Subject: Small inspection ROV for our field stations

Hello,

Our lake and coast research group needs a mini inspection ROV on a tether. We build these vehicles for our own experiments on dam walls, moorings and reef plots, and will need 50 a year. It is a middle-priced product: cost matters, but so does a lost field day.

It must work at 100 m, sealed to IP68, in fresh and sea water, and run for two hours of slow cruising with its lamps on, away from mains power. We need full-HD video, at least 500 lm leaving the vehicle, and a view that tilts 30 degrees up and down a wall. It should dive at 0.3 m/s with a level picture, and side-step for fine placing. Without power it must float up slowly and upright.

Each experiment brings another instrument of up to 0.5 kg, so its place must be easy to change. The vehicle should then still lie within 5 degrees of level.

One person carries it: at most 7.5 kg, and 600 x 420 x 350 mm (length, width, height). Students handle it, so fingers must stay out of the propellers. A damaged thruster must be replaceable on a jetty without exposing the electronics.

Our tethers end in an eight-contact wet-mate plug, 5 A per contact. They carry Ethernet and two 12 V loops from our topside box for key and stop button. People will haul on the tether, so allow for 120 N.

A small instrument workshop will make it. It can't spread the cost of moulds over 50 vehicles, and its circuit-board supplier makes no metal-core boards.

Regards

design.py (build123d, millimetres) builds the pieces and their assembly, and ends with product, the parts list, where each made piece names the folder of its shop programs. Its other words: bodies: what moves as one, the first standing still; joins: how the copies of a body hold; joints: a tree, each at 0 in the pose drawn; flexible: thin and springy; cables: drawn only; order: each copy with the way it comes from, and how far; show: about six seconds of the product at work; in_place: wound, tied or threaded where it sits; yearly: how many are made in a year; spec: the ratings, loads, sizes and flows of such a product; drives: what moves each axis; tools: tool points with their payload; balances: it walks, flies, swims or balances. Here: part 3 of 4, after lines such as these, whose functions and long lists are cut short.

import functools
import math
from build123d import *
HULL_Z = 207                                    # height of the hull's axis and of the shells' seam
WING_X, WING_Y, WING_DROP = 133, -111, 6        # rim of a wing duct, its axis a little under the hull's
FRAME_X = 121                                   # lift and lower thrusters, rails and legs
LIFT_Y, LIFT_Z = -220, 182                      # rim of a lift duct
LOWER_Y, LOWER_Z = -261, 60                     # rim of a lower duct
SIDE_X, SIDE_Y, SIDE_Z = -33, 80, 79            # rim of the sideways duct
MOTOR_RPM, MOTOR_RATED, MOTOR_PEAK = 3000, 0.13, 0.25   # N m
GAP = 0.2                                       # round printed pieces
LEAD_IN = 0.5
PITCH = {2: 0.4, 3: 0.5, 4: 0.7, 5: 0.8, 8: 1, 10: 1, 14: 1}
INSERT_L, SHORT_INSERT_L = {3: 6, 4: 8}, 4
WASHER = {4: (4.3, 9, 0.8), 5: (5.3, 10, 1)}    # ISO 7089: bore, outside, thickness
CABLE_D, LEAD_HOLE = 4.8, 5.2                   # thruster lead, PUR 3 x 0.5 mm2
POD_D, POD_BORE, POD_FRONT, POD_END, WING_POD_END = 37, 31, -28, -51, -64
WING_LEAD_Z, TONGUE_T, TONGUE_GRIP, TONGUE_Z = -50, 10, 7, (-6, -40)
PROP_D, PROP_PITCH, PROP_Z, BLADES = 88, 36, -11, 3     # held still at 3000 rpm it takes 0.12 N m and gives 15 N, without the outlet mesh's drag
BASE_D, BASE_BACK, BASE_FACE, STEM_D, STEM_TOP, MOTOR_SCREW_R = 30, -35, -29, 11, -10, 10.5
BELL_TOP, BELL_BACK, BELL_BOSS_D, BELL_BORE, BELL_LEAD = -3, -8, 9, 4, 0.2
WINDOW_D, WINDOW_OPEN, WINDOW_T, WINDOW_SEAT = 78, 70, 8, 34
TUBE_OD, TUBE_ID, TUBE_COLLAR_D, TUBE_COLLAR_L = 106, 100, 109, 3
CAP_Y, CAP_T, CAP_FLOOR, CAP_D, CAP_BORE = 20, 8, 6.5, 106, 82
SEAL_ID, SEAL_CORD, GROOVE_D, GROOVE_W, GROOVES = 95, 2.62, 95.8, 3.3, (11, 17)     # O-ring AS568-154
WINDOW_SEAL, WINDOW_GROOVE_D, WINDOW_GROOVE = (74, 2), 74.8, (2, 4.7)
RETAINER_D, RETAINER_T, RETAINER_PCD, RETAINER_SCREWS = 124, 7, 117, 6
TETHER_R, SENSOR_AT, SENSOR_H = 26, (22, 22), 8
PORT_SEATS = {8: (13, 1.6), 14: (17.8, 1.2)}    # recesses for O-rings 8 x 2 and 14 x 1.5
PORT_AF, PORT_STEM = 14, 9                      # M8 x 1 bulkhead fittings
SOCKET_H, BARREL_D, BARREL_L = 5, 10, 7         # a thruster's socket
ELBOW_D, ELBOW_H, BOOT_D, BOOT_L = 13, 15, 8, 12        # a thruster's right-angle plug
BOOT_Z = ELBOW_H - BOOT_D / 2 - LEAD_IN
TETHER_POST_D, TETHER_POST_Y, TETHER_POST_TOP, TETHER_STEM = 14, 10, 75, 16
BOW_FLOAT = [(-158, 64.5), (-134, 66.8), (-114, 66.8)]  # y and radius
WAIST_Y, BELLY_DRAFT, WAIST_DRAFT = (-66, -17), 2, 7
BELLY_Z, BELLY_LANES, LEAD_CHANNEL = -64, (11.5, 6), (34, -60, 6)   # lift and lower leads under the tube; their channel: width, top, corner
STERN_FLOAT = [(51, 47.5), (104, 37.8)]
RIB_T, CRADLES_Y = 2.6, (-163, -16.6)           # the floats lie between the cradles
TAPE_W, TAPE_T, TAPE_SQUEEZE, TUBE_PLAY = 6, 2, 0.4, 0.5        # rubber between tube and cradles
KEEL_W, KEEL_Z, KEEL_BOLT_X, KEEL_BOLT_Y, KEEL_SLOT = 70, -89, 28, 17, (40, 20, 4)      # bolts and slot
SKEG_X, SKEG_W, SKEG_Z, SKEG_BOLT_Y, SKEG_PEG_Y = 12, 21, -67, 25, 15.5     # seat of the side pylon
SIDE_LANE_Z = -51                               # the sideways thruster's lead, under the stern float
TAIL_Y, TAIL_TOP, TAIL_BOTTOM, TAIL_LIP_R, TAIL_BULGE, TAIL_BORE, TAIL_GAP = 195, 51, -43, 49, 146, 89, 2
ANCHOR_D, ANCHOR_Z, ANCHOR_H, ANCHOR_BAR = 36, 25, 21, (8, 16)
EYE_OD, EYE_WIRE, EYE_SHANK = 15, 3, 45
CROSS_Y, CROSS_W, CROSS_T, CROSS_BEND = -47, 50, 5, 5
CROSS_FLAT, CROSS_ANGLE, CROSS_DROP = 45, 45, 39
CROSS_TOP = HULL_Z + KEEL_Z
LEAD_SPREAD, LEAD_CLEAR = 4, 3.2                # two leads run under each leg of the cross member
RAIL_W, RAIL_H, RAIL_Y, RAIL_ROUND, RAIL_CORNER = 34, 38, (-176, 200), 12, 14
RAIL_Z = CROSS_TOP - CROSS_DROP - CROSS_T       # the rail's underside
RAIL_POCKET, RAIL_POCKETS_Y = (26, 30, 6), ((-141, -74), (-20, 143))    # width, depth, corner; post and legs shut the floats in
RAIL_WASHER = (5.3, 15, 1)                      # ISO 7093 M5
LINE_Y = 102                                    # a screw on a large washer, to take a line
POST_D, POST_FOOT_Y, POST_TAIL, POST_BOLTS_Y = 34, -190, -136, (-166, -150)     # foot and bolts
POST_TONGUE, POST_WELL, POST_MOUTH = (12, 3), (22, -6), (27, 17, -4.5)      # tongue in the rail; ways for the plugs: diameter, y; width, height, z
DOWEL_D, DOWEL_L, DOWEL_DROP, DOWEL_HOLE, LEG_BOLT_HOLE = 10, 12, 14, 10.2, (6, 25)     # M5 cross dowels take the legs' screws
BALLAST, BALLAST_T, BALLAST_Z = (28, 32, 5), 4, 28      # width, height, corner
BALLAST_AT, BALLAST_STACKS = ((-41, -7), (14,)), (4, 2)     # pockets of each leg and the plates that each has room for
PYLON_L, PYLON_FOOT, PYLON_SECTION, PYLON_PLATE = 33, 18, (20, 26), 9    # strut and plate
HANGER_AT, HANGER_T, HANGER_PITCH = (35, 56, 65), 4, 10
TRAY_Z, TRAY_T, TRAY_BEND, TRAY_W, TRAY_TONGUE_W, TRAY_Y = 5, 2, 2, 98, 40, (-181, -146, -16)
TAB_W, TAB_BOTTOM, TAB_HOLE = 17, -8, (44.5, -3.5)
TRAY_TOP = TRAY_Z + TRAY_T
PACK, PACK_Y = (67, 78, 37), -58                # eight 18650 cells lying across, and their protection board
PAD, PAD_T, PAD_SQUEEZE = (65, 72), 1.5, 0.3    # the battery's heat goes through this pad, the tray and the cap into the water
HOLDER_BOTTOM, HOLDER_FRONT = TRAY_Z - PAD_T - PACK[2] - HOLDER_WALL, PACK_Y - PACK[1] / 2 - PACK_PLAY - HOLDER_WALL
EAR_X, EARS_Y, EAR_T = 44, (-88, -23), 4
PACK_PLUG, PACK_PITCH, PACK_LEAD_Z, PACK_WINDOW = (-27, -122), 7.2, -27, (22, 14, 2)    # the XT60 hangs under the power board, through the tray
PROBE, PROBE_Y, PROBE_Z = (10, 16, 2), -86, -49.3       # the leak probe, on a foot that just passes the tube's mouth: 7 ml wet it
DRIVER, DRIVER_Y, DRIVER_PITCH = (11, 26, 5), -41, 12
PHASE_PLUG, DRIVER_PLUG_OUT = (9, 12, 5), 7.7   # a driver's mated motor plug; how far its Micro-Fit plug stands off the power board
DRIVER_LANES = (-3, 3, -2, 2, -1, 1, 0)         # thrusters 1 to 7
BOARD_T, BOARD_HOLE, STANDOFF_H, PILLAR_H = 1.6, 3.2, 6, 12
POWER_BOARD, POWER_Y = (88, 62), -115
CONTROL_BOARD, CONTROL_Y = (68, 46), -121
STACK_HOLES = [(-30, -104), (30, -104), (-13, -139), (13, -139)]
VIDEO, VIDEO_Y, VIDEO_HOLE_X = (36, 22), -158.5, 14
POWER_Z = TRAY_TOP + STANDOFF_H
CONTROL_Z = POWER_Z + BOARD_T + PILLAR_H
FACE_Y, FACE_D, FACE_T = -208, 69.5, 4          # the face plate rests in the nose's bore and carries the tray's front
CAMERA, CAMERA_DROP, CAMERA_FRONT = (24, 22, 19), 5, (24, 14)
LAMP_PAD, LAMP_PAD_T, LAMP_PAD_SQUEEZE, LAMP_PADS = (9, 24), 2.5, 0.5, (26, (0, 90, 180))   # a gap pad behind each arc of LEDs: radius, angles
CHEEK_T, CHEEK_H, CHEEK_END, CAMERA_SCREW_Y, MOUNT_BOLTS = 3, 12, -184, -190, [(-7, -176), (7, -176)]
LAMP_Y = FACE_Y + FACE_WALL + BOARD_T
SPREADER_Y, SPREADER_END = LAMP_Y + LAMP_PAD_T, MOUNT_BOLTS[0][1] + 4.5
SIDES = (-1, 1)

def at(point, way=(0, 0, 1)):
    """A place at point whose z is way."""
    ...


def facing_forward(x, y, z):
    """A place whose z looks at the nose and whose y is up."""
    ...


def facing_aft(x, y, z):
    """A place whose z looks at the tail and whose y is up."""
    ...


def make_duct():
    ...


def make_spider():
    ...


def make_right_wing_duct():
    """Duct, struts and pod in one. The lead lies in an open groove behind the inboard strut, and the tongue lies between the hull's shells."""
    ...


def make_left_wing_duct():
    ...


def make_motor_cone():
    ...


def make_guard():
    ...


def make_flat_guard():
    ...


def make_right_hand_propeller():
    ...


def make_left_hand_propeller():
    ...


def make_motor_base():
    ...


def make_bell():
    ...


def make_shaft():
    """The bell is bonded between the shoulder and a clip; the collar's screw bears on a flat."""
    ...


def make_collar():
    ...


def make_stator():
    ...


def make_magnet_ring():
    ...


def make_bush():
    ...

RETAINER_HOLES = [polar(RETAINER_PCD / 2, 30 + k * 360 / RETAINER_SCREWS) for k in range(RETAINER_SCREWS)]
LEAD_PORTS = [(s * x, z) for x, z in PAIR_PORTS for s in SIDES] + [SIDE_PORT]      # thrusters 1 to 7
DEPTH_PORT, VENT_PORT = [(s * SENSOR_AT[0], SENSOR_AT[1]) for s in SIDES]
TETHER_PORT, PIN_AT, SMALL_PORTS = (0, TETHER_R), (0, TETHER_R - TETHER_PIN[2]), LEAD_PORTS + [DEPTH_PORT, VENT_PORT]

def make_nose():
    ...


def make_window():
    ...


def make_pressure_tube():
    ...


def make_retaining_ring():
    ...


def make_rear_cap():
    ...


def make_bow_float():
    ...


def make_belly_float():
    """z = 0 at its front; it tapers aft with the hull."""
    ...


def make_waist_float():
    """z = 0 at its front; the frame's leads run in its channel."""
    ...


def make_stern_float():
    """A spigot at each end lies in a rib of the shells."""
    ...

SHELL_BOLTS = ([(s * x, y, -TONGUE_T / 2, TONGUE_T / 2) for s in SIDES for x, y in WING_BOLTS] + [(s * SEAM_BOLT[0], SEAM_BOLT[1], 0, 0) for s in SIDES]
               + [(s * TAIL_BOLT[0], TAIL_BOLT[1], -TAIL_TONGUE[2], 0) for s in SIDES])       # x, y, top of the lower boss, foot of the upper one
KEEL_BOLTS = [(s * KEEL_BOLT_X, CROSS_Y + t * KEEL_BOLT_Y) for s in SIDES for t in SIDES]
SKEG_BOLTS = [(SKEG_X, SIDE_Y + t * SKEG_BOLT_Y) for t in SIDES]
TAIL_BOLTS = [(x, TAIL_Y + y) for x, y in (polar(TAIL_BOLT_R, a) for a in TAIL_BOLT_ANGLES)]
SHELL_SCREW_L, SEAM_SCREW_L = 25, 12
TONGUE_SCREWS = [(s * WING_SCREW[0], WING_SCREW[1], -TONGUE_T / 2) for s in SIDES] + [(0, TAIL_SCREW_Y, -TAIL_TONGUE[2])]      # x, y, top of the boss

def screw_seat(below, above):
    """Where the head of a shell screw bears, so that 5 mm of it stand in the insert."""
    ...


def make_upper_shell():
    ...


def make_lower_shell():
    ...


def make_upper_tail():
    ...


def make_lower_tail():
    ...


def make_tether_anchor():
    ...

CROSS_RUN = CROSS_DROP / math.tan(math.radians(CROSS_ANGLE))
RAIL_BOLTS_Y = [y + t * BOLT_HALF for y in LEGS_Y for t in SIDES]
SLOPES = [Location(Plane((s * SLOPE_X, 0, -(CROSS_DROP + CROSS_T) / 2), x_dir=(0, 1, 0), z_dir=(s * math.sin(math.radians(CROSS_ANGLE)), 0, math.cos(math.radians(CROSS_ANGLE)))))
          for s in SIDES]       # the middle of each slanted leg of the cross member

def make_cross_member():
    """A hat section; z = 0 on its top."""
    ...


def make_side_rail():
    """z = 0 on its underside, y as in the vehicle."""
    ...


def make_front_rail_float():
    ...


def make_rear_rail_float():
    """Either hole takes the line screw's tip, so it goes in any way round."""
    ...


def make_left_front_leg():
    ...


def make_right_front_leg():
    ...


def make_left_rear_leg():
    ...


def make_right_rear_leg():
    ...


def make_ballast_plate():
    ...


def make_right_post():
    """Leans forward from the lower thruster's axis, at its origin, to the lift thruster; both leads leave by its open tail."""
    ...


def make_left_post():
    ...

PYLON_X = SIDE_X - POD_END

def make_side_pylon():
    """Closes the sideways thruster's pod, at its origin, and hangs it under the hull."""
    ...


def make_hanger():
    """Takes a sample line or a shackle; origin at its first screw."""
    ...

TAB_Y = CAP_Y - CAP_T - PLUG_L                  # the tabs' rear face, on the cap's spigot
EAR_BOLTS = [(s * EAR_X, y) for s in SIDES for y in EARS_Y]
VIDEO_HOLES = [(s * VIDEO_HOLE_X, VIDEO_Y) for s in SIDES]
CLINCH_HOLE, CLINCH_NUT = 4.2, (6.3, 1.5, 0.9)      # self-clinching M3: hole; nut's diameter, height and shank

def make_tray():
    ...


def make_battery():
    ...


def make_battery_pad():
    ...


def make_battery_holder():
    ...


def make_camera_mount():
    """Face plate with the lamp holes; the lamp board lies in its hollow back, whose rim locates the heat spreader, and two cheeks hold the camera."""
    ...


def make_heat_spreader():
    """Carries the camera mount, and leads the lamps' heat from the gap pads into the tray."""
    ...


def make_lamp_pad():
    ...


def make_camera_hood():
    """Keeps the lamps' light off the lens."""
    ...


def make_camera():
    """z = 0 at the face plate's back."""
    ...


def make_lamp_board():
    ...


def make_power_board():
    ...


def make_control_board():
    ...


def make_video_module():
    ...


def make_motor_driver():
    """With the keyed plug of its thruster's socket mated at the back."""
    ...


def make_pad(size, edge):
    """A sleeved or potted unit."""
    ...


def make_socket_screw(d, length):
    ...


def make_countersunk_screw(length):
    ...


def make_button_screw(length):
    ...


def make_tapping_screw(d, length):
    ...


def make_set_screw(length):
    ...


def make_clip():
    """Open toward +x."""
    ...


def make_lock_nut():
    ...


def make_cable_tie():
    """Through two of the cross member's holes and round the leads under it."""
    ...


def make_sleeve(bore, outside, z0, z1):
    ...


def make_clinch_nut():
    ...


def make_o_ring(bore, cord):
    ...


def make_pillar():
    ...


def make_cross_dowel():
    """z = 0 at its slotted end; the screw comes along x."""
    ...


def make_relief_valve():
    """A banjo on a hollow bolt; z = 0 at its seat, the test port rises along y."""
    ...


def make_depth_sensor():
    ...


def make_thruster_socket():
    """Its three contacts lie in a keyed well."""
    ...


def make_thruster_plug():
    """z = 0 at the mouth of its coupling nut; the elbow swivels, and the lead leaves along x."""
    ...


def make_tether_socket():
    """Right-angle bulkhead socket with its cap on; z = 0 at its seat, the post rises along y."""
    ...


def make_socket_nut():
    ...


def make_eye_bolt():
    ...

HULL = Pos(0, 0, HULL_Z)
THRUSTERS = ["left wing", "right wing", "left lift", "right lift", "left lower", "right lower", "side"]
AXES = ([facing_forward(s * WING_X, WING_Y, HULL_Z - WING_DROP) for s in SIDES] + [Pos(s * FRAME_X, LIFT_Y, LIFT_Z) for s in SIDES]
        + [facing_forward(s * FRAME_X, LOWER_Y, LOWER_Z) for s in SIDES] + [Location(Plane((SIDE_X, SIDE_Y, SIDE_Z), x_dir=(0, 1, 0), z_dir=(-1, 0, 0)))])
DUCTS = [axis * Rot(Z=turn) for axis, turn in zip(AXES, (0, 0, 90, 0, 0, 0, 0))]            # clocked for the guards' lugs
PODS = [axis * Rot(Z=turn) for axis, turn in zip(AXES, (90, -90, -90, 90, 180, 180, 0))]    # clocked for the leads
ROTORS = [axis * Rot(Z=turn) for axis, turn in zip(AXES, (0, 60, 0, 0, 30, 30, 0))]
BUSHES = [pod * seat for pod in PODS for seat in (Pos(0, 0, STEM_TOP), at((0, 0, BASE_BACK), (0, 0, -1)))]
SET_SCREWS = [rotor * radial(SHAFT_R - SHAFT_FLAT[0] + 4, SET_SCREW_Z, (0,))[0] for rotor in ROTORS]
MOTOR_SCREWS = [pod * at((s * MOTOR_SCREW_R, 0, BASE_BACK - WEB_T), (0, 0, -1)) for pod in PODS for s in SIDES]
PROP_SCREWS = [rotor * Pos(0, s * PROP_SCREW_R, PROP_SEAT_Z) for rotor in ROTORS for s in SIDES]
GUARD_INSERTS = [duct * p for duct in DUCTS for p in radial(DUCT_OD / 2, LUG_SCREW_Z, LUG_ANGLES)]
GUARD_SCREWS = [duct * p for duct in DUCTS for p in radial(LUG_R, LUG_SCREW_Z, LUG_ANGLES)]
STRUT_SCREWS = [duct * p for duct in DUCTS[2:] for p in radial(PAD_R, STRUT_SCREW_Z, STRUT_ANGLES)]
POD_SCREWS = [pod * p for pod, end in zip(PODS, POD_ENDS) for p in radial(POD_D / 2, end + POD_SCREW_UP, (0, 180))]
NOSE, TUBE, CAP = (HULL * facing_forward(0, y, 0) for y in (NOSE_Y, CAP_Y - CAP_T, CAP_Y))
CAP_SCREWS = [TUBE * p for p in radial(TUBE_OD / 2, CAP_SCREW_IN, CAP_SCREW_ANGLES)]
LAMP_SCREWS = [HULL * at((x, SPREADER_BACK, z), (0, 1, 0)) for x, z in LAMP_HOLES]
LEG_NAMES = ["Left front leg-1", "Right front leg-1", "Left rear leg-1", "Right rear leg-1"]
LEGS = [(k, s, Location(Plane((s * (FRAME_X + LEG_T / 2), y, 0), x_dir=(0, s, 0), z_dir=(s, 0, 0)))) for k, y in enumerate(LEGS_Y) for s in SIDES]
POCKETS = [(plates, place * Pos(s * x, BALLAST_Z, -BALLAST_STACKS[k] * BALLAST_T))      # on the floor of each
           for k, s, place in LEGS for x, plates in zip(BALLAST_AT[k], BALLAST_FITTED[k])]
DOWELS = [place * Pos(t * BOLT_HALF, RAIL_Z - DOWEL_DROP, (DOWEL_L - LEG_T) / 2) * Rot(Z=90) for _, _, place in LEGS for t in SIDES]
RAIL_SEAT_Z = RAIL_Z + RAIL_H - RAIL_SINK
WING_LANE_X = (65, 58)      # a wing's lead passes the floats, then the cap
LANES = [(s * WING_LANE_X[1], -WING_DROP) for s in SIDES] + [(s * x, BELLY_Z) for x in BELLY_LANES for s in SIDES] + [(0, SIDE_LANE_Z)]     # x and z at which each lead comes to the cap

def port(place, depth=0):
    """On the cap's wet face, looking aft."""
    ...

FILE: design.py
def plug_place(k):
    """The plug of thruster k, its elbow turned toward its lead's lane."""
    (x, z), (lane_x, lane_z) = LEAD_PORTS[k], LANES[k]
    return HULL * Location(Plane((x, CAP_Y + SOCKET_H + LEAD_IN, z), x_dir=(lane_x - x, 0, lane_z - z), z_dir=(0, 1, 0)))


def from_below(x, y, z):
    return HULL * at((x, y, z), (0, 0, -1))


if __name__ == "__main__":
    duct, spider, guard, cone = make_duct(), make_spider(), make_guard(), make_motor_cone()
    right_prop, left_prop = make_right_hand_propeller(), make_left_hand_propeller()
    base, bell, shaft, collar, stator, magnets, bush = make_motor_base(), make_bell(), make_shaft(), make_collar(), make_stator(), make_magnet_ring(), make_bush()
    rail, front_float, rear_float, ballast = make_side_rail(), make_front_rail_float(), make_rear_rail_float(), make_ballast_plate()
    socket, plug, dowel, rail_washer = make_thruster_socket(), make_thruster_plug(), make_cross_dowel(), make_sleeve(*RAIL_WASHER[:2], 0, RAIL_WASHER[2])
    screw = functools.cache(make_socket_screw)
    tapping = functools.cache(make_tapping_screw)
    o_ring = functools.cache(make_o_ring)
    set_screw, cap_screw, pillar, driver = make_set_screw(4), make_countersunk_screw(8), make_pillar(), make_motor_driver()
    insert_m3, insert_m4 = (make_sleeve(d, d + 1, -INSERT_L[d], 0) for d in (3, 4))
    washer_m4, washer_m5 = (make_sleeve(bore, outside, 0, thick) for bore, outside, thick in WASHER.values())
    standoff, large_washer = make_sleeve(3, CLINCH_HOLE, 0, STANDOFF_H + TRAY_T), make_sleeve(4.3, 16, 0, 1.2)
    short_insert, tape = make_sleeve(3, 4, -SHORT_INSERT_L, 0), make_sleeve(TUBE_OD, TUBE_OD + 2 * TAPE_T, 0, TAPE_W)
    clinch_nut, button_screw, clip, tie = make_clinch_nut(), make_button_screw(6), make_clip(), make_cable_tie()
    lamp_pad = make_lamp_pad()
    assembly = Compound(children=[
        HULL * make_lower_shell(),  # Lower shell-1
        HULL * make_upper_shell(),  # Upper shell-1
        HULL * make_lower_tail(),  # Lower tail-1
        HULL * make_upper_tail(),  # Upper tail-1
        HULL * Pos(0, TAIL_Y, ANCHOR_Z) * make_tether_anchor(),  # Tether anchor-1
        HULL * Pos(0, TAIL_Y, ANCHOR_Z + ANCHOR_H) * make_eye_bolt(),  # Eye bolt-1
        from_below(0, TAIL_Y, ANCHOR_Z - ANCHOR_BAR[1]) * washer_m5,  # Eye washer-1
        from_below(0, TAIL_Y, ANCHOR_Z - ANCHOR_BAR[1] - WASHER[5][2]) * make_lock_nut(),  # Eye nut-1
        *[from_below(x, y, above) * insert_m3 for x, y, _, above in SHELL_BOLTS],  # Shell insert
        *[from_below(x, y, 0) * insert_m3 for x, y in TAIL_BOLTS],  # Tail insert
        *[from_below(x, y, screw_seat(below, above)) * screw(3, SHELL_SCREW_L) for x, y, below, above in SHELL_BOLTS if below != above],  # Shell screw
        *[from_below(x, y, screw_seat(0, 0)) * screw(3, SEAM_SCREW_L) for x, y, below, above in SHELL_BOLTS if below == above],  # Seam screw
        *[from_below(x, y, screw_seat(0, 0)) * screw(3, SEAM_SCREW_L) for x, y in TAIL_BOLTS],  # Tail screw
        *[HULL * Pos(*place) * insert_m3 for place in TONGUE_SCREWS],  # Tongue insert
        *[HULL * Pos(x, y, z + TONGUE_GRIP) * screw(3, SEAM_SCREW_L) for x, y, z in TONGUE_SCREWS],  # Tongue screw
        *[from_below(x, y, KEEL_Z) * insert_m4 for x, y in KEEL_BOLTS],  # Keel insert
        *[from_below(x, y, SKEG_Z) * insert_m4 for x, y in SKEG_BOLTS],  # Keel insert
        HULL * facing_forward(0, BOW_FLOAT[-1][0], 0) * make_bow_float(),  # Bow float-1
        HULL * facing_aft(0, BOW_FLOAT[-1][0], 0) * make_belly_float(),  # Belly float-1
        HULL * facing_aft(0, WAIST_Y[0], 0) * make_waist_float(),  # Waist float-1
        HULL * facing_forward(0, STERN_FLOAT[-1][0], 0) * make_stern_float(),  # Stern float-1

        NOSE * make_nose(),  # Nose-1
        NOSE * make_window(),  # Window-1
        NOSE * Pos(0, 0, WINDOW_SEAT + sum(WINDOW_GROOVE) / 2) * o_ring(*WINDOW_SEAL),  # Window seal-1
        TUBE * make_pressure_tube(),  # Pressure tube-1
        NOSE * Pos(0, 0, -RETAINER_T) * make_retaining_ring(),  # Retaining ring-1

        *[NOSE * at((x, y, -RETAINER_T), (0, 0, -1)) * screw(3, 14) for x, y in RETAINER_HOLES],  # Nose screw
        *[HULL * facing_forward(0, y, 0) * tape for y in (CRADLES_Y[0] + RIB_T, CRADLES_Y[1] + TAPE_W)],  # Cradle tape
        CAP * make_rear_cap(),  # Rear cap-1
        *[NOSE * Pos(0, 0, -z) * o_ring(SEAL_ID, SEAL_CORD) for z in GROOVES],  # Main seal
        *[TUBE * Pos(0, 0, z) * o_ring(SEAL_ID, SEAL_CORD) for z in GROOVES],  # Main seal
        *[place * cap_screw for place in CAP_SCREWS],  # Cap screw
        *[port(p) * socket for p in LEAD_PORTS],  # Thruster socket
        *[plug_place(k) * plug for k in range(7)],  # Thruster plug
        port(DEPTH_PORT) * make_depth_sensor(),  # Depth sensor-1
        port(VENT_PORT) * make_relief_valve(),  # Relief valve-1
        port(TETHER_PORT) * make_tether_socket(),  # Tether socket-1
        port(TETHER_PORT, CAP_FLOOR + 4) * make_socket_nut(),  # Socket nut-1
        *[port(p, PORT_SEATS[8][1] / 2) * o_ring(8, 2) for p in SMALL_PORTS],  # Small port seal
        port(TETHER_PORT, PORT_SEATS[14][1] / 2) * o_ring(14, 1.5),  # Large port seal-1

        HULL * make_tray(),  # Tray-1
        *[HULL * facing_forward(s * TAB_HOLE[0], TAB_Y - TRAY_T, TAB_HOLE[1]) * screw(3, 8) for s in SIDES],  # Tray screw
        *[HULL * Pos(x, y, TRAY_Z) * standoff for x, y in STACK_HOLES + VIDEO_HOLES],  # Standoff
        *[HULL * Pos(x, y, TRAY_TOP) * clinch_nut for x, y in EAR_BOLTS],  # Clinch nut
        *[from_below(x, y, TRAY_Z) * clinch_nut for x, y in MOUNT_BOLTS],  # Clinch nut
        HULL * Pos(0, PACK_Y, TRAY_Z) * make_battery_pad(),  # Battery pad-1
        HULL * Pos(0, PACK_Y, TRAY_Z - PAD_T) * make_battery(),  # Battery-1
        HULL * Pos(0, PACK_Y, TRAY_Z) * make_battery_holder(),  # Battery holder-1
        *[from_below(x, y, TRAY_Z - EAR_T) * screw(3, 8) for x, y in EAR_BOLTS],  # Holder screw
        *[HULL * Pos(lane * DRIVER_PITCH, DRIVER_Y, TRAY_TOP) * driver for lane in DRIVER_LANES],  # Motor driver
        HULL * Pos(0, POWER_Y, POWER_Z) * make_power_board(),  # Power board-1
        *[HULL * Pos(x, y, POWER_Z + BOARD_T) * pillar for x, y in STACK_HOLES],  # Pillar
        HULL * Pos(0, CONTROL_Y, CONTROL_Z) * make_control_board(),  # Control board-1
        HULL * Pos(0, VIDEO_Y, POWER_Z) * make_video_module(),  # Video module-1
        *[HULL * Pos(x, y, CONTROL_Z + BOARD_T) * screw(3, 6) for x, y in STACK_HOLES],  # Board screw
        *[HULL * Pos(x, y, POWER_Z + BOARD_T) * screw(3, 6) for x, y in VIDEO_HOLES],  # Board screw
        HULL * Pos(0, PROBE_Y, PROBE_Z) * make_pad(PROBE, 0.5),  # Leak probe-1
        HULL * Pos(0, HOLDER_FRONT - 4, HOLDER_BOTTOM + 6) * make_pad((30, 8, 22), 3),  # Desiccant-1
        HULL * make_camera_mount(),  # Camera mount-1
        *[HULL * Pos(x, y, TRAY_TOP + TRAY_T) * screw(3, 8) for x, y in MOUNT_BOLTS],  # Mount screw
        HULL * facing_forward(0, FACE_Y, -CAMERA_DROP) * make_camera_hood(),  # Camera hood-1
        HULL * facing_forward(0, FACE_Y + FACE_T, -CAMERA_DROP) * make_camera(),  # Camera-1
        *[HULL * at((s * (CAMERA[0] / 2 + GAP / 2 + CHEEK_T), CAMERA_SCREW_Y, -CAMERA_DROP), (s, 0, 0)) * screw(2, 6) for s in SIDES],  # Camera screw
        HULL * facing_forward(0, LAMP_Y, 0) * make_lamp_board(),  # Lamp board-1
        *[HULL * facing_forward(0, SPREADER_Y, 0) * Rot(Z=angle) * Pos(LAMP_PADS[0], 0, 0) * lamp_pad for angle in LAMP_PADS[1]],  # Lamp pad
        HULL * make_heat_spreader(),  # Heat spreader-1
        *[place * tapping(2.2, 6.5) for place in LAMP_SCREWS],  # Lamp screw

        Pos(0, CROSS_Y, CROSS_TOP) * make_cross_member(),  # Cross member-1
        *[from_below(x, y, KEEL_Z - CROSS_T) * screw(4, 12) for x, y in KEEL_BOLTS],  # Keel screw
        *[from_below(x, y, SKEG_Z - PYLON_PLATE) * screw(4, 16) for x, y in SKEG_BOLTS],  # Pylon screw
        *[Pos(0, CROSS_Y, CROSS_TOP) * slope * tie for slope in SLOPES],  # Cable tie
        *[Pos(s * FRAME_X, 0, RAIL_Z) * rail for s in SIDES],  # Side rail
        *[Pos(s * FRAME_X, sum(RAIL_POCKETS_Y[0]) / 2, RAIL_Z) * front_float for s in SIDES],  # Front rail float
        *[Pos(s * FRAME_X, sum(RAIL_POCKETS_Y[1]) / 2, RAIL_Z) * rear_float for s in SIDES],  # Rear rail float
        LEGS[0][2] * make_left_front_leg(),  # Left front leg-1
        LEGS[1][2] * make_right_front_leg(),  # Right front leg-1
        LEGS[2][2] * make_left_rear_leg(),  # Left rear leg-1
        LEGS[3][2] * make_right_rear_leg(),  # Right rear leg-1
        *[place * dowel for place in DOWELS],  # Cross dowel
        *[floor * insert_m4 for _, floor in POCKETS],  # Ballast insert
        *[floor * Pos(0, 0, n * BALLAST_T) * ballast for plates, floor in POCKETS for n in range(plates)],  # Ballast plate
        *[floor * Pos(0, 0, plates * BALLAST_T) * screw(4, 25) for plates, floor in POCKETS if plates == 4],  # Ballast screw
        *[floor * Pos(0, 0, plates * BALLAST_T) * screw(4, 20) for plates, floor in POCKETS if plates == 3],  # Short ballast screw
        *[floor * Pos(0, 0, plates * BALLAST_T) * screw(4, 16) for plates, floor in POCKETS if plates == 2],  # Trim screw
        *[Pos(s * FRAME_X, y, RAIL_SEAT_Z) * rail_washer for s in SIDES for y in RAIL_BOLTS_Y],  # Rail washer
        *[Pos(s * FRAME_X, y, RAIL_SEAT_Z + RAIL_WASHER[2]) * screw(5, 40) for s in SIDES for y in RAIL_BOLTS_Y],  # Leg screw
        *[Pos(s * FRAME_X, LINE_Y, RAIL_Z + RAIL_H) * large_washer for s in SIDES],  # Line washer
        *[Pos(s * FRAME_X, LINE_Y, RAIL_Z + RAIL_H + 1.2) * screw(4, 10) for s in SIDES],  # Line screw
        Pos(-FRAME_X, POST_FOOT_Y, LOWER_Z) * make_left_post(),  # Left post-1
        Pos(FRAME_X, POST_FOOT_Y, LOWER_Z) * make_right_post(),  # Right post-1
        *[Pos(s * FRAME_X, y, RAIL_Z + POST_TONGUE[1]) * insert_m4 for s in SIDES for y in POST_BOLTS_Y],  # Post insert
        *[Pos(s * FRAME_X, y, RAIL_SEAT_Z) * washer_m4 for s in SIDES for y in POST_BOLTS_Y],  # Post washer
        *[Pos(s * FRAME_X, y, RAIL_SEAT_Z + WASHER[4][2]) * screw(4, 25) for s in SIDES for y in POST_BOLTS_Y],  # Post screw
        Pos(PYLON_X, SIDE_Y, SIDE_Z) * make_side_pylon(),  # Side pylon-1
        facing_forward(*HANGER_AT) * make_hanger(),  # Hanger-1
        *[facing_forward(*HANGER_AT) * Pos(k * HANGER_PITCH, 0, 0) * tapping(2.9, 13) for k in (0, 1)],  # Hanger screw

        DUCTS[0] * make_left_wing_duct(),  # Left wing duct-1
        DUCTS[1] * make_right_wing_duct(),  # Right wing duct-1
        *[place * duct for place in DUCTS[2:]],  # Duct
        *[place * spider for place in PODS[2:]],  # Spider
        *[place * tapping(2.9, 13) for place in STRUT_SCREWS],  # Strut screw
        *[place * guard for place in DUCTS[:6]],  # Guard
        DUCTS[6] * make_flat_guard(),  # Flat guard-1
        *[place * short_insert for place in GUARD_INSERTS],  # Guard insert
        *[place * button_screw for place in GUARD_SCREWS],  # Guard screw
        *[place * Pos(0, 0, WING_POD_END) * cone for place in PODS[:2]],  # Motor cone
        *[place * tapping(2.9, 9.5) for place in POD_SCREWS],  # Pod screw
        *[place * base for place in PODS],  # Motor base
        *[place * stator for place in PODS],  # Stator
        *[place * bush for place in BUSHES],  # Bush
        *[place * screw(3, 8) for place in MOTOR_SCREWS],  # Motor screw
        *[place * shaft for place in ROTORS],  # Shaft
        *[place * bell for place in ROTORS],  # Bell
        *[place * Pos(0, 0, BELL_TOP) * clip for place in ROTORS],  # Shaft clip
        *[place * magnets for place in ROTORS],  # Magnet ring
        *[place * collar for place in ROTORS],  # Collar
        *[place * set_screw for place in SET_SCREWS],  # Set screw
        *[place * right_prop for place in ROTORS[0::2]],  # Right-hand propeller
        *[place * left_prop for place in ROTORS[1::2]],  # Left-hand propeller
        *[place * screw(3, 8) for place in PROP_SCREWS],  # Propeller screw
    ])


# ================================================================ product
def lead(d, corners, finish="black rubber"):
    """A cable along straight runs, with a bend of a little over three diameters at each corner."""
    corners, radius = [Vector(c) for c in corners], 3.1 * d
    ways = [(b - a).normalized() for a, b in zip(corners, corners[1:])]
    through = [(corners[0], ways[0])]
    for corner, before, after in zip(corners[1:], ways, ways[1:]):
        half = math.radians(before.get_angle(after)) / 2
        reach, bulge = radius * math.tan(half), radius / math.cos(half) - radius
        through += [(corner - before * reach, before), (corner + (after - before).normalized() * bulge, (before + after).normalized()), (corner + after * reach, after)]
    through.append((corners[-1], ways[-1]))
    kept = [t for t, following in zip(through, through[1:]) if (t[0] - following[0]).length > 0.8 or t is through[0]] + through[-1:]
    return {"d": d, "finish": finish, "through": [["hull", [round(v, 2) for v in p], [round(v, 3) for v in way]] for p, way in kept]}


def in_hull(*points):
    return [(x, y, HULL_Z + z) for x, y, z in points]


def in_pod(k, y, z):
    return (PODS[k] * Pos(0, y, z)).position


def into_plug(k):
    """Round the cap's edge and into the plug's boot."""
    boot = (plug_place(k) * Pos(BOOT_L, 0, BOOT_Z)).position
    return [*in_hull((LANES[k][0], boot.Y, LANES[k][1])), boot]


def wing_lead(k):
    return [in_pod(k, MOTOR_SCREW_R, BASE_FACE), in_pod(k, MOTOR_SCREW_R, WING_LEAD_Z), *in_hull((SIDES[k] * WING_LANE_X[0], WING_Y - WING_LEAD_Z, -WING_DROP)), *into_plug(k)]


def frame_lead(k):
    """Out of the post, inboard of the front leg, up the underside of the cross member and along the belly."""
    s, lift = SIDES[k % 2], k < 4
    start, belly_x = in_pod(k, MOTOR_SCREW_R, BASE_FACE), LANES[k][0]
    low, high = RAIL_Z - LEAD_CLEAR, CROSS_TOP - CROSS_T - LEAD_CLEAR
    knee = CROSS_FLAT - (CROSS_T + LEAD_CLEAR) * math.tan(math.radians(CROSS_ANGLE / 2))
    y, lane, level = (CROSS_Y - LEAD_SPREAD, FRAME_X - 22, LOWER_Z - 2) if lift else (CROSS_Y + LEAD_SPREAD, FRAME_X - 16.5, LOWER_Z - 9)
    run = [start, (start.X, start.Y, LIFT_Z + POD_END - 2), (s * (FRAME_X - 3), POST_FOOT_Y, level)] if lift else [start, (start.X, POST_FOOT_Y, start.Z)]
    run += [(s * (FRAME_X - 3 * lift), POST_TAIL + 2, level), (s * lane, POST_TAIL + 21, level + 3), (s * lane, y - lane + knee + CROSS_RUN, low), (s * (knee + CROSS_RUN), y, low),
            (s * knee, y, high), (belly_x, y, high)]
    return run + in_hull((belly_x, y, BELLY_Z)) + into_plug(k)


def side_lead():
    top, lean = HULL_Z + SKEG_Z, (SKEG_X - PYLON_X - PYLON_FOOT) / (HULL_Z + SKEG_Z - SIDE_Z)
    start, turn = in_pod(6, MOTOR_SCREW_R, BASE_FACE), SIDE_LANE_Z + 3
    return [start, (SKEG_X + lean * (start.Z - top), SIDE_Y, start.Z), *in_hull((SKEG_X - 3, SIDE_Y, turn)), *into_plug(6)]


DRIVER_Z, DRIVER_ENDS = TRAY_TOP + DRIVER[2] / 2, (DRIVER_Y - DRIVER[1] / 2, DRIVER_Y + DRIVER[1] / 2 + PHASE_PLUG[1])
POWER_TOP, CONTROL_TOP, STEM_END = POWER_Z + BOARD_T, CONTROL_Z + BOARD_T, CAP_Y - PORT_STEM
POWER_BACK = POWER_Y + POWER_BOARD[1] / 2
CONTROL_FRONT, CONTROL_BACK = CONTROL_Y - CONTROL_BOARD[1] / 2, CONTROL_Y + CONTROL_BOARD[1] / 2
PACK_FRONT, CAMERA_BACK = PACK_Y - PACK[1] / 2, FACE_Y + FACE_T + CAMERA[1]
LAMP_PLUG, LAMP_SOCKET_X, VIDEO_SOCKET_X, LEAK_SOCKET_X, HEAT_SOCKET_X, DEPTH_SOCKET_X = (-9.5, -21), -24, 0, 21, 29, -16
LINK_AT, TETHER_PLUG_AT = (39, -125), (-39, -135)       # sockets on the power board


def phase_lead(k):
    (x, z), lane, straight = LEAD_PORTS[k], DRIVER_LANES[k] * DRIVER_PITCH, 9
    return in_hull((x, STEM_END, z), (x, STEM_END - straight, z), (lane, DRIVER_ENDS[1] + straight, DRIVER_Z), (lane, DRIVER_ENDS[1], DRIVER_Z))


def driver_lead(k):
    """Straight through its plug, then down to the driver."""
    x, z, straight = DRIVER_LANES[k] * DRIVER_PITCH, POWER_TOP + 4, 5
    return in_hull((x, DRIVER_ENDS[0], DRIVER_Z), (x, DRIVER_ENDS[0] - straight, DRIVER_Z), (x, POWER_BACK + DRIVER_PLUG_OUT + straight, z), (x, POWER_BACK - 5, z))


def round_the_tray(x, *end):
    """From a front socket of the control board down past the tray's tongue."""
    return in_hull((x, CONTROL_FRONT, CONTROL_TOP + 1), (x + 2, VIDEO_Y, CONTROL_TOP + 1), (x + 2, VIDEO_Y, -15), *end)


def names(piece, first, last=None):
    return [f"{piece}-{n}" for n in range(first, (last or first) + 1)]


def way(place, sign=1):
    return [round(sign * v, 4) for v in place.z_axis.direction]


def put(copies, direction=None, travel=40):
    return {"put": [copies] if isinstance(copies, str) else copies, **({"from": list(direction), "travel": travel} if direction else {})}


def one_by_one(piece, places, first, last):
    return [put(f"{piece}-{n}", way(places[n - 1]), 20) for n in range(first, last + 1)]


def propeller_name(n):
    return f"Right-hand propeller-{(n + 1) // 2}" if n % 2 else f"Left-hand propeller-{n // 2}"


def duct_name(n):
    return ("Left wing duct-1", "Right wing duct-1")[n - 1] if n < 3 else f"Duct-{n - 2}"


def thruster_steps(n):
    """Rotor, motor and thruster n, each built on the bench."""
    front, back, wing = way(AXES[n - 1]), way(AXES[n - 1], -1), n < 3
    rotor = [put(f"Bell-{n}"), put(f"Shaft-{n}", back, 10), put(f"Shaft clip-{n}", way(ROTORS[n - 1] * Rot(Y=-90)), 10), put(f"Magnet ring-{n}", back)]
    motor = [put(f"Motor base-{n}"), put(f"Stator-{n}", front), put(f"Bush-{2 * n - 1}", front, 10), put(f"Bush-{2 * n}", back, 10), put(f"@rotor {n}", front),
             put(f"Collar-{n}", back, 10), *one_by_one("Set screw", SET_SCREWS, n, n)]
    unit = [put(duct_name(n) if wing else f"Spider-{n - 2}"), put(f"@motor {n}", front, 50), put(names("Motor screw", 2 * n - 1, 2 * n), back)]
    unit += [put(f"Motor cone-{n}", back), *one_by_one("Pod screw", POD_SCREWS, 2 * n - 1, 2 * n)] if wing else [put(duct_name(n), front), *one_by_one("Strut screw", STRUT_SCREWS, 4 * n - 11, 4 * n - 8)]
    unit += [*one_by_one("Guard insert", GUARD_INSERTS, 3 * n - 2, 3 * n), put(propeller_name(n), front), put(names("Propeller screw", 2 * n - 1, 2 * n), front, 20), put(f"Guard-{n}" if n < 7 else "Flat guard-1", front),
             *one_by_one("Guard screw", GUARD_SCREWS, 3 * n - 2, 3 * n)]
    return [{"group": f"rotor {n}", "steps": rotor}, {"group": f"motor {n}", "steps": motor}, {"group": f"thruster {n}", "steps": unit}]


def plug_in(n):
    return [put(f"@thruster {n}", way(AXES[n - 1]), 40), *one_by_one("Pod screw", POD_SCREWS, 2 * n - 1, 2 * n)]


ABOVE, BELOW, AHEAD, ASTERN, LEFT, RIGHT = (0, 0, 1), (0, 0, -1), (0, -1, 0), (0, 1, 0), (-1, 0, 0), (1, 0, 0)


def side_frame_steps(k):
    """One side of the frame: rail, floats, post and two thrusters."""
    post = ("Left post-1", "Right post-1")[k]
    return [{"group": f"post {k + 1}", "steps": [put(post), put(names("Post insert", 2 * k + 1, 2 * k + 2), ABOVE, 20), *plug_in(5 + k), *plug_in(3 + k)]},
            {"group": f"rail {k + 1}", "steps": [put(f"Side rail-{k + 1}"), put([f"Front rail float-{k + 1}", f"Rear rail float-{k + 1}"], BELOW)]}]


def mate_plug(n):
    """Down into the stern float's bay, through the front rib, across to its socket and on."""
    across = (-SIDES[n - 1] * 8, 0, 0) if n < 3 else (0, 0, 12 if n < 7 else 1)
    return {"put": [f"Thruster plug-{n}"], "path": [(0, BARREL_L, 0), across, (0, 25, 0), (0, 0, 80)]}


def pockets_of(n):
    """The numbers of leg n's ballast pockets."""
    first = sum(len(BALLAST_AT[k]) for k, _, _ in LEGS[:n])
    return range(first + 1, first + len(BALLAST_AT[LEGS[n][0]]) + 1)


def leg_steps(n):
    """Leg n with its dowels, inserts and ballast, all put in from its outer face."""
    out, screws = way(LEGS[n][2]), {4: "Ballast screw", 3: "Short ballast screw", 2: "Trim screw"}
    steps = [put(LEG_NAMES[n]), put(names("Cross dowel", 2 * n + 1, 2 * n + 2), out, 25)]
    for pocket in pockets_of(n):
        *before, plates = [count for count, _ in POCKETS[:pocket]]
        steps += [put(f"Ballast insert-{pocket}", out, 30), *[put(f"Ballast plate-{sum(before) + plate + 1}", out, 20) for plate in range(plates)],
                  put(f"{screws[plates]}-{before.count(plates) + 1}", out, 30)]
    return {"group": f"leg {n + 1}", "steps": steps}


def made(piece, material, finish, **more):
    return {piece: {"folder": piece.lower().replace(" ", "_").replace("-", "_"), "material": material, "finish": finish, **more}}


def a4(standard, finish="stainless steel"):
    return {"bought": standard, "material": "stainless steel 316", "finish": finish}


def unit(name, material, finish, grams, *threads):
    return {"bought": name, "material": material, "finish": finish, "grams": grams, **({"threads": list(threads)} if threads else {})}


def thread(male, d, start, end):
    return {"male": male, "d": d, "pitch": PITCH[d], "from": list(start), "to": list(end)}


GREEN, BLACK, FOAM, NYLON = "#6fd15c paint", "#26272b plastic", "#e8dcae plastic", "PA12"
ALUMINIUM, SHEET, STAINLESS = "aluminium 6061-T6", "aluminium 5052-H32", "stainless steel 316"
# Stator and magnet ring are sold as one frameless kit, without shaft or bearings.
MOTOR = "flooded outer-rotor brushless motor kit 2619, 9 slots, 12 magnets, 14.8 V, 280 KV, 0.13 N m, 8 A peak"
PORT_THREAD = thread(True, 8, (0, 0, -1.5), (0, 0, -PORT_STEM))
CAMERA_HOLE_Z = FACE_Y + FACE_T - CAMERA_SCREW_Y
ROTOR_BODIES = [f"{name} propeller" for name in THRUSTERS]

product = {
    "name": "Seven-thruster mini inspection ROV",
    "yearly": 50,
    "pieces": {
        **made("Lower shell", NYLON, GREEN), **made("Upper shell", NYLON, GREEN), **made("Lower tail", NYLON, GREEN), **made("Upper tail", NYLON, GREEN),
        **made("Left wing duct", NYLON, GREEN), **made("Right wing duct", NYLON, GREEN),
        **made("Duct", NYLON, BLACK), **made("Spider", NYLON, BLACK), **made("Guard", NYLON, "#383a42 plastic"), **made("Flat guard", NYLON, "#383a42 plastic"),
        **made("Right-hand propeller", NYLON, "black plastic"), **made("Left-hand propeller", NYLON, "black plastic"), **made("Motor cone", NYLON, BLACK),
        **made("Left post", NYLON, BLACK), **made("Right post", NYLON, BLACK), **made("Side pylon", NYLON, BLACK),
        **made("Camera mount", NYLON, "#3c3e44 plastic"), **made("Battery holder", NYLON, "white plastic"),
        **made("Motor base", ALUMINIUM, "black anodised"), **made("Bell", ALUMINIUM, "black anodised"),
        **made("Shaft", STAINLESS, "stainless steel"), **made("Collar", STAINLESS, "stainless steel"),
        **made("Nose", "PC", "#101116 plastic"), **made("Window", "acrylic", "clear"),
        **made("Pressure tube", ALUMINIUM, "aluminium"), **made("Retaining ring", "acetal (POM)", BLACK),
        **made("Rear cap", ALUMINIUM, "black anodised", threads=[thread(False, 8, (x, y, PORT_SEATS[8][1]), (x, y, CAP_FLOOR)) for x, y in SMALL_PORTS]),
        # the floats are rigid closed-cell PVC foam of 160 kg/m3, a grade for 100 m of water
        **made("Bow float", "foam", FOAM), **made("Belly float", "foam", FOAM), **made("Waist float", "foam", FOAM), **made("Stern float", "foam", FOAM),
        **made("Front rail float", "foam", "#2a2a2a plastic"), **made("Rear rail float", "foam", "#2a2a2a plastic"),
        **made("Tether anchor", "acetal (POM)", BLACK), **made("Side rail", "HDPE", "#30333a plastic"),
        **made("Left front leg", "HDPE", BLACK), **made("Right front leg", "HDPE", BLACK), **made("Left rear leg", "HDPE", BLACK), **made("Right rear leg", "HDPE", BLACK),
        **made("Cross member", SHEET, "#3a3f4a paint"), **made("Tray", SHEET, "aluminium"), **made("Heat spreader", SHEET, "aluminium"),
        **made("Ballast plate", STAINLESS, "stainless steel"), **made("Hanger", STAINLESS, "blackened steel"), **made("Camera hood", ALUMINIUM, "aluminium"),
        **made("Lamp board", "FR4", "white plastic"), **made("Power board", "FR4", "green plastic"), **made("Control board", "FR4", "green plastic"),
        "Stator": unit(MOTOR, "copper on silicon steel, potted in epoxy", "copper", 46),
        "Magnet ring": unit(MOTOR, "neodymium magnets in a coated steel ring", "blackened steel", 34),
        "Bush": unit("flanged plain bush 5 x 7 x 5, flange 11, plastic, underwater grade", "acetal (POM) with PTFE", "dark grey plastic", 0.24),
        "Battery": unit("lithium-ion battery pack 4S2P of 3 Ah 30 A 18650 cells, 14.8 V, 6 Ah, 60 A, with protection board and thermistor lead", "lithium-ion cells in shrink sleeve", "#2456b8 plastic", 400),
        "Motor driver": unit("reversible sensorless brushless speed controller 20 A, 7 to 17 V, with settable current limit, stall cut-off and keyed 3-pole motor plug, on thermal tape",
                             "FR4 in shrink sleeve", "#1d1d20 plastic", 7),
        "Video module": unit("H.264 video encoder and Ethernet module 5 V 2 W", "FR4", "#1c4f8c plastic", 9),
        "Camera": unit("camera module 1080p, 5 V 1 W, 120 degree lens", "aluminium", "#8a8d92 plastic", 18,
                       *[thread(False, 2, (s * CAMERA[0] / 2, 0, CAMERA_HOLE_Z), (s * (CAMERA[0] / 2 - 4), 0, CAMERA_HOLE_Z)) for s in SIDES]),
        "Depth sensor": unit("depth and temperature sensor 30 bar, I2C, 3.3 V, M8 x 1 bulkhead", ALUMINIUM, "blue anodised", 6, PORT_THREAD),
        "Leak probe": unit("leak probe, self-adhesive, two contacts", "FR4", "yellow plastic", 1),
        "Desiccant": unit("silica gel cartridge 5 g, self-adhesive", "silica gel", "white plastic", 5),
        "Tether socket": unit("wet-mate right-angle bulkhead connector, 8 contacts, 5 A, M14 x 1, with locating pin and cap", "rubber CR on stainless steel", "black rubber", 38, thread(True, 14, (0, 0, -2), (0, 0, -TETHER_STEM))),
        "Socket nut": unit("panel nut M14 x 1, 18 across flats", STAINLESS, "stainless steel", 4, thread(False, 14, (0, 0, 0), (0, 0, 4))),
        "Relief valve": unit("pressure relief valve 0.7 bar with vacuum test port, banjo, M8 x 1", ALUMINIUM, "black anodised", 9, PORT_THREAD),
        "Thruster socket": unit("subsea bulkhead socket, 3 contacts, keyed, 10 A, 30 bar mated or open, M8 x 1, with 0.5 mm2 tails", ALUMINIUM, "red anodised", 5,
                                PORT_THREAD, thread(True, BARREL_D, (0, 0, SOCKET_H + LEAD_IN), (0, 0, SOCKET_H + BARREL_L))),
        "Thruster plug": unit("subsea right-angle plug, 3 contacts, keyed, 10 A, 30 bar, M10 x 1 coupling nut, moulded on its lead", "polyurethane on aluminium", "black rubber", 6,
                              thread(False, BARREL_D, (0, 0, 0), (0, 0, BARREL_L - LEAD_IN))),
        "Cross dowel": unit("cross dowel barrel nut M5, 10 x 12, slotted, stainless A4", STAINLESS, "stainless steel", 6.2,
                            thread(False, 5, (-DOWEL_D / 2, 0, -DOWEL_L / 2), (DOWEL_D / 2, 0, -DOWEL_L / 2))),
        "Rail washer": unit("large or penny washer ISO7093 M5, 15 x 1, stainless A4", STAINLESS, "stainless steel", 1.21),
        "Eye bolt": unit("long eye bolt M5 x 45, eye 9, stainless A4, blackened", STAINLESS, "blackened steel", 10, thread(True, 5, (0, 0, -20), (0, 0, -EYE_SHANK))),
        "Pillar": unit("male-female hexagon standoff M3 x 12 + 6, 5.5 across flats, brass", "brass", "brass", 2.67, thread(True, 3, (0, 0, 0), (0, 0, -6)), thread(False, 3, (0, 0, PILLAR_H), (0, 0, PILLAR_H - 6))),
        "Line washer": unit("large or penny washer M4, 16 x 1.2, stainless A4, blackened", STAINLESS, "blackened steel", 1.8),
        "Standoff": {"bought": "STANDOFF M3x8"}, "Clinch nut": {"bought": "CLINCH M3"},
        "Cradle tape": unit("self-adhesive rubber tape 6 x 2", "rubber EPDM", "black rubber", 5),
        "Cable tie": {**unit("cable tie 2.5 x 100, nylon, 80 N", "pa66", "black plastic", 0.3), "flexible": True},
        "Battery pad": unit("self-adhesive thermal gap pad 65 x 72 x 1.8, 2 W/mK", "silicone", "dark grey plastic", 17),
        "Lamp pad": unit("self-adhesive soft thermal gap pad 9 x 24 x 3, 3 W/mK, insulating", "silicone", "dark grey plastic", 1.8),
        **{name: {"bought": f"ORING {size}", "material": "rubber NBR", "finish": "black rubber"}
           for name, size in (("Main seal", "95x2.62"), ("Window seal", "74x2"), ("Small port seal", "8x2"), ("Large port seal", "14x1.5"))},
        **{name: a4(f"INSERT {size}") for name, size in (("Shell insert", "M3x6"), ("Tail insert", "M3x6"), ("Guard insert", "M3x4"), ("Tongue insert", "M3x6"),
                                                             ("Keel insert", "M4x8"), ("Post insert", "M4x8"), ("Ballast insert", "M4x8"))},
        # Screws in metal threads get medium thread locker; the nose's go dry, since it crazes polycarbonate. No join says so
        **{name: a4(f"ISO4762 {size}") for name, size in (
            ("Shell screw", "M3x25"), ("Seam screw", "M3x12"), ("Tail screw", "M3x12"), ("Tongue screw", "M3x12"), ("Nose screw", "M3x14"), ("Tray screw", "M3x8"),
            ("Holder screw", "M3x8"), ("Board screw", "M3x6"), ("Mount screw", "M3x8"), ("Camera screw", "M2x6"), ("Keel screw", "M4x12"), ("Ballast screw", "M4x25"),
            ("Short ballast screw", "M4x20"), ("Trim screw", "M4x16"), ("Leg screw", "M5x40"), ("Line screw", "M4x10"), ("Post screw", "M4x25"), ("Pylon screw", "M4x16"), ("Motor screw", "M3x8"), ("Propeller screw", "M3x8"))},
        **{name: a4(f"TAPPING {size}") for name, size in (("Lamp screw", "2.2x6.5"), ("Hanger screw", "2.9x13"), ("Strut screw", "2.9x13"), ("Pod screw", "2.9x9.5"))},

        "Cap screw": a4("ISO10642 M3x8"), "Guard screw": a4("ISO7380 M3x6"), "Set screw": a4("ISO4026 M3x4"), "Shaft clip": a4("DIN6799 3.2"),
        "Post washer": a4("ISO7089 M4"), "Eye washer": a4("ISO7089 M5"), "Eye nut": a4("ISO7040 M5"),
    },
    "bodies": {"hull": ["Lower shell-1"],
               **{body: [f"Shaft-{n}", f"Shaft clip-{n}", f"Bell-{n}", f"Magnet ring-{n}", f"Collar-{n}", f"Set screw-{n}", propeller_name(n), *names("Propeller screw", 2 * n - 1, 2 * n)]
                  for n, body in enumerate(ROTOR_BODIES, 1)}},
    # The window is bonded on its flat seat with a urethane that spares both plastics; its O-ring does the sealing.
    # The heat spreader's tab is screwed to the tray on thermal paste.
    "joins": [
        *[join for n in range(1, 8) for join in (
            [f"Shaft-{n}", f"Bell-{n}", "glue"], [f"Magnet ring-{n}", f"Bell-{n}", "glue"], [f"Stator-{n}", f"Motor base-{n}", "glue"],
            [f"Bush-{2 * n - 1}", f"Motor base-{n}", "press"], [f"Bush-{2 * n}", f"Motor base-{n}", "press"], [f"Motor driver-{n}", "Tray-1", "glue"])],
        *[[copy, host, "press"] for copies, host in (
            (names("Shell insert", 1, 8), "Upper shell-1"), (names("Tail insert", 1, 3), "Upper tail-1"), (names("Keel insert", 1, 6) + names("Tongue insert", 1, 3), "Lower shell-1"),
            *[([f"Ballast insert-{pocket}" for pocket in pockets_of(n)], name) for n, name in enumerate(LEG_NAMES)],
            (names("Post insert", 1, 2), "Left post-1"), (names("Post insert", 3, 4), "Right post-1"), (names("Standoff", 1, 6) + names("Clinch nut", 1, 6), "Tray-1"),
            *[(names("Guard insert", 3 * n - 2, 3 * n), duct_name(n)) for n in range(1, 8)]) for copy in copies],
        ["Window-1", "Nose-1", "glue"], ["Camera hood-1", "Camera mount-1", "glue"], ["Leak probe-1", "Battery holder-1", "glue"], ["Desiccant-1", "Battery holder-1", "glue"],
        ["Battery pad-1", "Tray-1", "glue"], *[[copy, "Heat spreader-1", "glue"] for copy in names("Lamp pad", 1, 3)],
        *[[copy, "Pressure tube-1", "glue"] for copy in names("Cradle tape", 1, 2)],
        *[[copy, "Cross member-1", "tie"] for copy in names("Cable tie", 1, 2)],
    ],
    "joints": [{"name": name, "type": "hinge", "on": "hull", "moves": body, "at": list((axis * Pos(0, 0, PROP_Z)).position), "axis": way(axis)}
               for name, body, axis in zip(THRUSTERS, ROTOR_BODIES, AXES)],
    # Each thruster gives 15 N, without its outlet mesh's drag. The lift pair lies 167 mm ahead of the centre of mass; for a level dive the controller runs the wing pair against the lower pair,
    # 141 mm under it: about 3 N from each of the six at 0.3 m/s. Left alone, the lift pair pitches the camera against a righting moment of 1.3 N m.
    "drives": [{"joint": name, "by": [f"Stator-{n}", f"Magnet ring-{n}"], "rated": MOTOR_RATED, "peak": MOTOR_PEAK, "speed": 6 * MOTOR_RPM, "brake": False}
               for n, name in enumerate(THRUSTERS, 1)],
    "tools": [{"on": "Cross member-1", "at": [0, CROSS_Y, CROSS_TOP - CROSS_T], "payload_kg": 0.5}],
    "balances": True,
    # Rails. Battery, 14.8 V, 60 A: two 4 mm2 silicone leads and an XT60 to the power board; it is charged at 3 A through the tether socket, a 4 A fuse and a diode.
    #   Motor rail, 14.8 V, 26 A: through a 40 A fuse, a 1 milliohm shunt and a transistor that conducts only while the stop loop is closed and the controller enables it.
    #   The controller reads the shunt and holds the sum to 26 A, all seven at their rating; each driver limits its motor to 8 A and has an 8 A fuse of its own.
    #   A leak sounds the alarm and leaves the thrust on, so that the vehicle can surface; one second without the link drops the enable, and it floats up.
    #   The pack's thermistor cuts the thrust back from 55 C; four thrusters ahead warm the pack by about 20 K in one discharge, and half speed lasts 2 h, both reckoned without the outlet meshes.
    #   Logic rail, 14.8 V, 1 A: fused at 2 A ahead of the motors' fuse and switched by the key loop; it feeds the lamps and a 5 V, 1 A converter. 3.3 V, 0.1 A is made on the control board.
    #   Lamp rail, 9.6 V, 0.7 A: a converter on the lamp board feeds thirteen LEDs, 850 lm in all; the control board dims them by pulsing their return.
    #   Their heat goes through gap pads, heat spreader, tray and cap into the water; on deck the controller dims them from 70 C at the compass chip's thermometer.
    #   Key and stop loops: the topside box feeds each with 12 V, and each needs 3 mA; a broken, shorted or unplugged tether opens both.
    # Thrusters 1 to 7 (3.7 A, 8 A peak; no brake, no encoder): stator, three-core lead, keyed 10 A plug, bulkhead socket, keyed plug, 20 A driver, four-core lead to an 8.5 A socket on the power board.
    # Control board: flat cable from the power board, with supply, volts, amperes, enable and seven pulse lines. Lamps with compass, leak probe, thermistor, depth sensor and video module plug into it.
    #   Each supply has a pin count of its own, so that no lead fits a socket of another voltage: lamps 5, video module with camera 6, depth sensor 4.
    # Camera: 5 V from the control board's video socket, coax to the video module. Tether socket: Ethernet to the video module; key, stop button, charge and return to the power board.
    "cables": [
        *[lead(CABLE_D, wing_lead(k)) for k in (0, 1)], *[lead(CABLE_D, frame_lead(k)) for k in (2, 3, 4, 5)], lead(CABLE_D, side_lead()),
        *[lead(3, phase_lead(k), "blue plastic") for k in range(7)], *[lead(3, driver_lead(k), "red plastic") for k in range(7)],
        *[lead(4, in_hull((x, PACK_FRONT, PACK_LEAD_Z), (x, PACK_PLUG[1], PACK_LEAD_Z), (x, PACK_PLUG[1], POWER_Z)), colour)
          for x, colour in ((PACK_PLUG[0] + PACK_PITCH / 2, "red plastic"), (PACK_PLUG[0] - PACK_PITCH / 2, "black plastic"))],
        lead(1, in_hull((*LINK_AT, POWER_TOP), (*LINK_AT, CONTROL_TOP + 1), (CONTROL_BOARD[0] / 2, LINK_AT[1], CONTROL_TOP + 1)), "grey plastic"),
        lead(2.5, in_hull((-3, CAP_Y - TETHER_STEM, TETHER_R), (-3, -30, TETHER_R), (TETHER_PLUG_AT[0], -80, TETHER_R), (*TETHER_PLUG_AT, TETHER_R), (*TETHER_PLUG_AT, POWER_TOP)), "orange plastic"),
        lead(3, in_hull((3, CAP_Y - TETHER_STEM, TETHER_R), (3, -40, TETHER_R), (3, -80, 38), (3, VIDEO_Y - 4, 38), (3, VIDEO_Y - 4, POWER_Z + 6)), "yellow plastic"),
        lead(2, in_hull((DEPTH_PORT[0], STEM_END, DEPTH_PORT[1]), (DEPTH_PORT[0], -22, DEPTH_PORT[1]), (DEPTH_SOCKET_X, -40, 34), (DEPTH_SOCKET_X, -70, 34),
                        (DEPTH_SOCKET_X, CONTROL_BACK + 10, CONTROL_TOP + 1), (DEPTH_SOCKET_X, CONTROL_BACK, CONTROL_TOP + 1)), "green plastic"),
        *[lead(1.5, in_hull((LAMP_SOCKET_X + dx, CONTROL_FRONT, CONTROL_TOP + 1), (LAMP_SOCKET_X + dx, VIDEO_Y, CONTROL_TOP + 1), (LAMP_SOCKET_X + dx, VIDEO_Y, LAMP_PLUG[1]),
                            (LAMP_PLUG[0] + dx, LAMP_Y + 16, LAMP_PLUG[1]), (LAMP_PLUG[0] + dx, LAMP_Y, LAMP_PLUG[1])), colour)
          for dx, colour in ((-1.5, "red plastic"), (1.5, "white plastic"))],
        *[lead(1, in_hull((VIDEO_SOCKET_X + dx, CONTROL_FRONT, CONTROL_TOP + 1), (VIDEO_SOCKET_X + dx, -150, CONTROL_TOP + 1), (21 + dx, -166, 22), (21 + dx, -176, 12),
                          (21 + dx, -176, dx - 12), (6, -176, dx - 12), (6, CAMERA_BACK, dx - 12)), colour)
          for dx, colour in ((0.6, "red plastic"), (1.8, "black plastic"))],
        lead(2, in_hull((VIDEO_SOCKET_X - 2, CONTROL_FRONT, CONTROL_TOP + 1), (VIDEO_SOCKET_X - 2, VIDEO_Y + 3, CONTROL_TOP + 1), (VIDEO_SOCKET_X - 2, VIDEO_Y + 3, POWER_Z + 6)), "grey plastic"),
        lead(1.5, round_the_tray(LEAK_SOCKET_X, (0, VIDEO_Y + 20, PROBE_Z + 5), (0, PROBE_Y - 20, PROBE_Z + 1), (0, PROBE_Y - PROBE[1] / 2, PROBE_Z + 1)), "yellow plastic"),
        lead(1.5, round_the_tray(HEAT_SOCKET_X, (-PACK_PLUG[0], PACK_FRONT, -15)), "white plastic"),
        lead(1.5, in_hull((0, CAMERA_BACK, -CAMERA_DROP), (0, -171, -CAMERA_DROP), (26, -171, -CAMERA_DROP), (26, -171, POWER_Z + 4), (9, -165, POWER_Z + 4)), "black plastic"),
    ],
    # Each thruster comes with its plug on its lead, which passes the pod, the post or pylon and the keel as these are put together.
    # The pressure body is wired, closed and tested on the bench; the seven plugs are mated once it lies in the lower shell.
    "order": [
        *[step for n in range(1, 8) for step in thruster_steps(n)],
        {"group": "spreader", "steps": [put("Heat spreader-1"), put(names("Lamp pad", 1, 3), AHEAD, 10)]},
        {"group": "camera", "steps": [
            put("Camera mount-1"), put("Camera hood-1", AHEAD, 10), put("Lamp board-1", ASTERN), put("@spreader", ASTERN), put(names("Lamp screw", 1, 4), ASTERN), put("Camera-1", ASTERN),
            put("Camera screw-1", LEFT, 20), put("Camera screw-2", RIGHT, 20)]},
        {"group": "tray", "steps": [
            put("Tray-1"), put(names("Standoff", 1, 6), BELOW, 15), put(names("Clinch nut", 1, 4), ABOVE, 10), put(names("Clinch nut", 5, 6), BELOW, 10),
            put("Battery pad-1", BELOW, 15), put(names("Motor driver", 1, 7), ABOVE, 15)]},
        {"group": "battery", "steps": [put("Battery holder-1"), put("Battery-1", ABOVE), put("Leak probe-1", BELOW, 10), put("Desiccant-1", AHEAD, 15)]},
        {"group": "chassis", "steps": [
            put("Rear cap-1"), {"put": names("Main seal", 3, 4), "in_place": "opened"}, put(names("Small port seal", 1, 9) + ["Large port seal-1"], ASTERN, 10),
            put(names("Thruster socket", 1, 7), ASTERN, 20), put("Depth sensor-1", ASTERN, 20), put("Relief valve-1", ASTERN, 20),
            put("Tether socket-1", ASTERN, 30), put("Socket nut-1", AHEAD), put("@tray", AHEAD), put(names("Tray screw", 1, 2), AHEAD, 20),
            put("@battery", BELOW, 60), put(names("Holder screw", 1, 4), BELOW), put(["Power board-1", "Video module-1"], ABOVE), put(names("Pillar", 1, 4), ABOVE, 20),
            put("Control board-1", ABOVE), put(names("Board screw", 1, 6), ABOVE, 30), put("@camera", AHEAD), put(names("Mount screw", 1, 2), ABOVE)]},
        {"group": "window", "steps": [put("Window-1"), {"put": ["Window seal-1"], "in_place": "opened"}]},
        {"group": "nose", "steps": [put("Nose-1"), put("@window", AHEAD, 30), {"put": names("Main seal", 1, 2), "in_place": "opened"}]},
        {"group": "pressure body", "steps": [
            put("Pressure tube-1"), put("@nose", AHEAD), put("Retaining ring-1", ASTERN, 200), put(names("Nose screw", 1, 6), ASTERN, 20),
            {"put": ["Cradle tape-1"], "in_place": "wound"}, put("Bow float-1", ASTERN, 190), put("Belly float-1", ASTERN, 140), put("Waist float-1", ASTERN, 90),
            {"put": ["Cradle tape-2"], "in_place": "wound"}, put("@chassis", ASTERN, 240), *one_by_one("Cap screw", CAP_SCREWS, 1, 4)]},
        {"group": "tail", "steps": [
            put("Upper tail-1"), put(names("Tail insert", 1, 3), BELOW, 15), put("Tether anchor-1", ABOVE), put("Eye bolt-1", ABOVE, 60), put("Eye washer-1", BELOW, 15),
            put("Eye nut-1", BELOW, 15), put("Lower tail-1", BELOW), put(names("Tail screw", 1, 3), BELOW, 50)]},
